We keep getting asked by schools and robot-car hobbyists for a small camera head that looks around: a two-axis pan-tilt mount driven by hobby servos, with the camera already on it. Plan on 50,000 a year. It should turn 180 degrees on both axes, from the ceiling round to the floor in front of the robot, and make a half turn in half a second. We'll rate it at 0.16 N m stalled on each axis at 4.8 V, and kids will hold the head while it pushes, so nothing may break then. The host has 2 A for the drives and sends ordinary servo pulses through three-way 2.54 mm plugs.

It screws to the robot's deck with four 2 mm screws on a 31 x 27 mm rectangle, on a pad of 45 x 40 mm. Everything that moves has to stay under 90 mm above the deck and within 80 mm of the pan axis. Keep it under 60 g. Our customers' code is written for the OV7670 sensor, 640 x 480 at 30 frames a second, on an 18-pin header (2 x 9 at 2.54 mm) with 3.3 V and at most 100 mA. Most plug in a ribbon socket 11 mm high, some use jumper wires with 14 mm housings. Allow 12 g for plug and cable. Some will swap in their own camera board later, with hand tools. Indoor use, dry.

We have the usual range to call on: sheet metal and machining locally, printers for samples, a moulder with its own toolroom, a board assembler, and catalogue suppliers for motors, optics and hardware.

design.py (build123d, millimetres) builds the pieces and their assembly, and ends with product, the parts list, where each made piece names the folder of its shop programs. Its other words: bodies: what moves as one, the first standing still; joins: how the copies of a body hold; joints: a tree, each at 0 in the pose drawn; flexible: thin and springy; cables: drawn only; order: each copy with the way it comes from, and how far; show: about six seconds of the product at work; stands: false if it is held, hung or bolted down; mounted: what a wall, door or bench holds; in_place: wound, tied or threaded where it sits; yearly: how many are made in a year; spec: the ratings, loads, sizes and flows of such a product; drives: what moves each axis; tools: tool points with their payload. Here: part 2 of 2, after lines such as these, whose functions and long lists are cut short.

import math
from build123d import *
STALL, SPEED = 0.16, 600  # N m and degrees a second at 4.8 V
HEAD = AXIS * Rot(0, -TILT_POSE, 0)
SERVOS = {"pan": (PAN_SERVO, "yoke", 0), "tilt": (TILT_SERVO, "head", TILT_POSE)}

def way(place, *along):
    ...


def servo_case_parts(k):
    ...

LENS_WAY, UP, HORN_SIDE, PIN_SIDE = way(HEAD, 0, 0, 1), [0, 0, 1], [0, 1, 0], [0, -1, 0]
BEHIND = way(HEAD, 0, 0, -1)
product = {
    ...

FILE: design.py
    "order": [
        {"group": "foot", "steps": [{"put": ["Base-1"]}, {"put": ["Cross horn-1"], "from": UP, "travel": 12},
                                    {"put": [f"Horn screw-{k}" for k in (1, 2, 3, 4)], "from": [0, 0, -1], "travel": 8}]},
        {"group": "horn cheek", "steps": [{"put": ["Horn half-1"]}, {"put": ["Single horn-1"], "from": HORN_SIDE, "travel": 8},
                                          {"put": ["Arm screw-1", "Arm screw-2"], "from": PIN_SIDE, "travel": 20}]},
        {"group": "camera", "steps": [
            {"put": ["Camera board-1"]}, {"put": ["Image sensor-1"], "from": LENS_WAY, "travel": 5},
            {"put": ["Header bar-1", "Header pins-1"], "from": BEHIND, "travel": 8},
            {"put": ["Header solder-1"], "from": LENS_WAY, "travel": 4},  # it is melted onto the pins
            {"put": ["Lens holder-1"], "from": LENS_WAY, "travel": 8}, {"put": ["Holder screw-1", "Holder screw-2"], "from": BEHIND, "travel": 10},
            {"put": ["Lens barrel-1", "Lens glass-1"], "from": LENS_WAY, "travel": 12}, {"put": ["Lock screw-1"], "from": way(HEAD, -1, 0, 0), "travel": 10}]},
        {"group": "gimbal", "steps": [
            {"put": ["Pin half-1"]},
            {"put": ["Tilt plate-1"], "path": [[0, -3, 0], [0, 0, 20]]},
            {"put": [*servo_case_parts(2), "Servo output-2"], "from": HORN_SIDE, "travel": 35}, {"put": ["Bracket screw-3", "Bracket screw-4"], "from": HORN_SIDE, "travel": 22},
            {"put": [*servo_case_parts(1), "Servo output-1"], "from": HORN_SIDE, "travel": 28}, {"put": ["@horn cheek"], "from": HORN_SIDE, "travel": 22},
            {"put": ["Bracket screw-1", "Bracket screw-2"], "from": PIN_SIDE, "travel": 26}, {"put": ["Centre screw-2"], "from": HORN_SIDE, "travel": 8}]},
        {"put": ["@foot"]}, {"put": ["@gimbal"], "from": UP, "travel": 12}, {"put": ["Centre screw-1"], "from": [0, 0, -1], "travel": 12},
        {"put": ["@camera"], "from": LENS_WAY, "travel": 15},
        {"put": ["Horn side tie-1"], "in_place": "tied"}, {"put": ["Pin side tie-1"], "in_place": "tied"},
        {"put": ["Lens cap-1"], "from": LENS_WAY, "travel": 8},
        # Each servo comes with its lead and socket, which are laid round the collar last
        *[{"put": [f"Servo socket-{k}", f"Socket contacts-{k}"], "from": PIN_SIDE, "travel": 20} for k in (1, 2)]],
    "show": [{"move": {"tilt": 83}, "seconds": 1.2}, {"move": {"pan": 60}, "seconds": 1}, {"move": {"pan": -60, "tilt": 110}, "seconds": 1.6},
             {"move": {"pan": 0, "tilt": 50}, "seconds": 1.2}, {"move": {"tilt": 0}, "seconds": 1}],
    # Its weight lies near the base's front edge, so the user screws it down by the four corner holes
    "stands": False, "mounted": ["Base-1"],
    "spec": {"grams": 50, "volts": 4.8, "loads": [{"joint": axis, "newton_metres": STALL} for axis in SERVOS]},
}
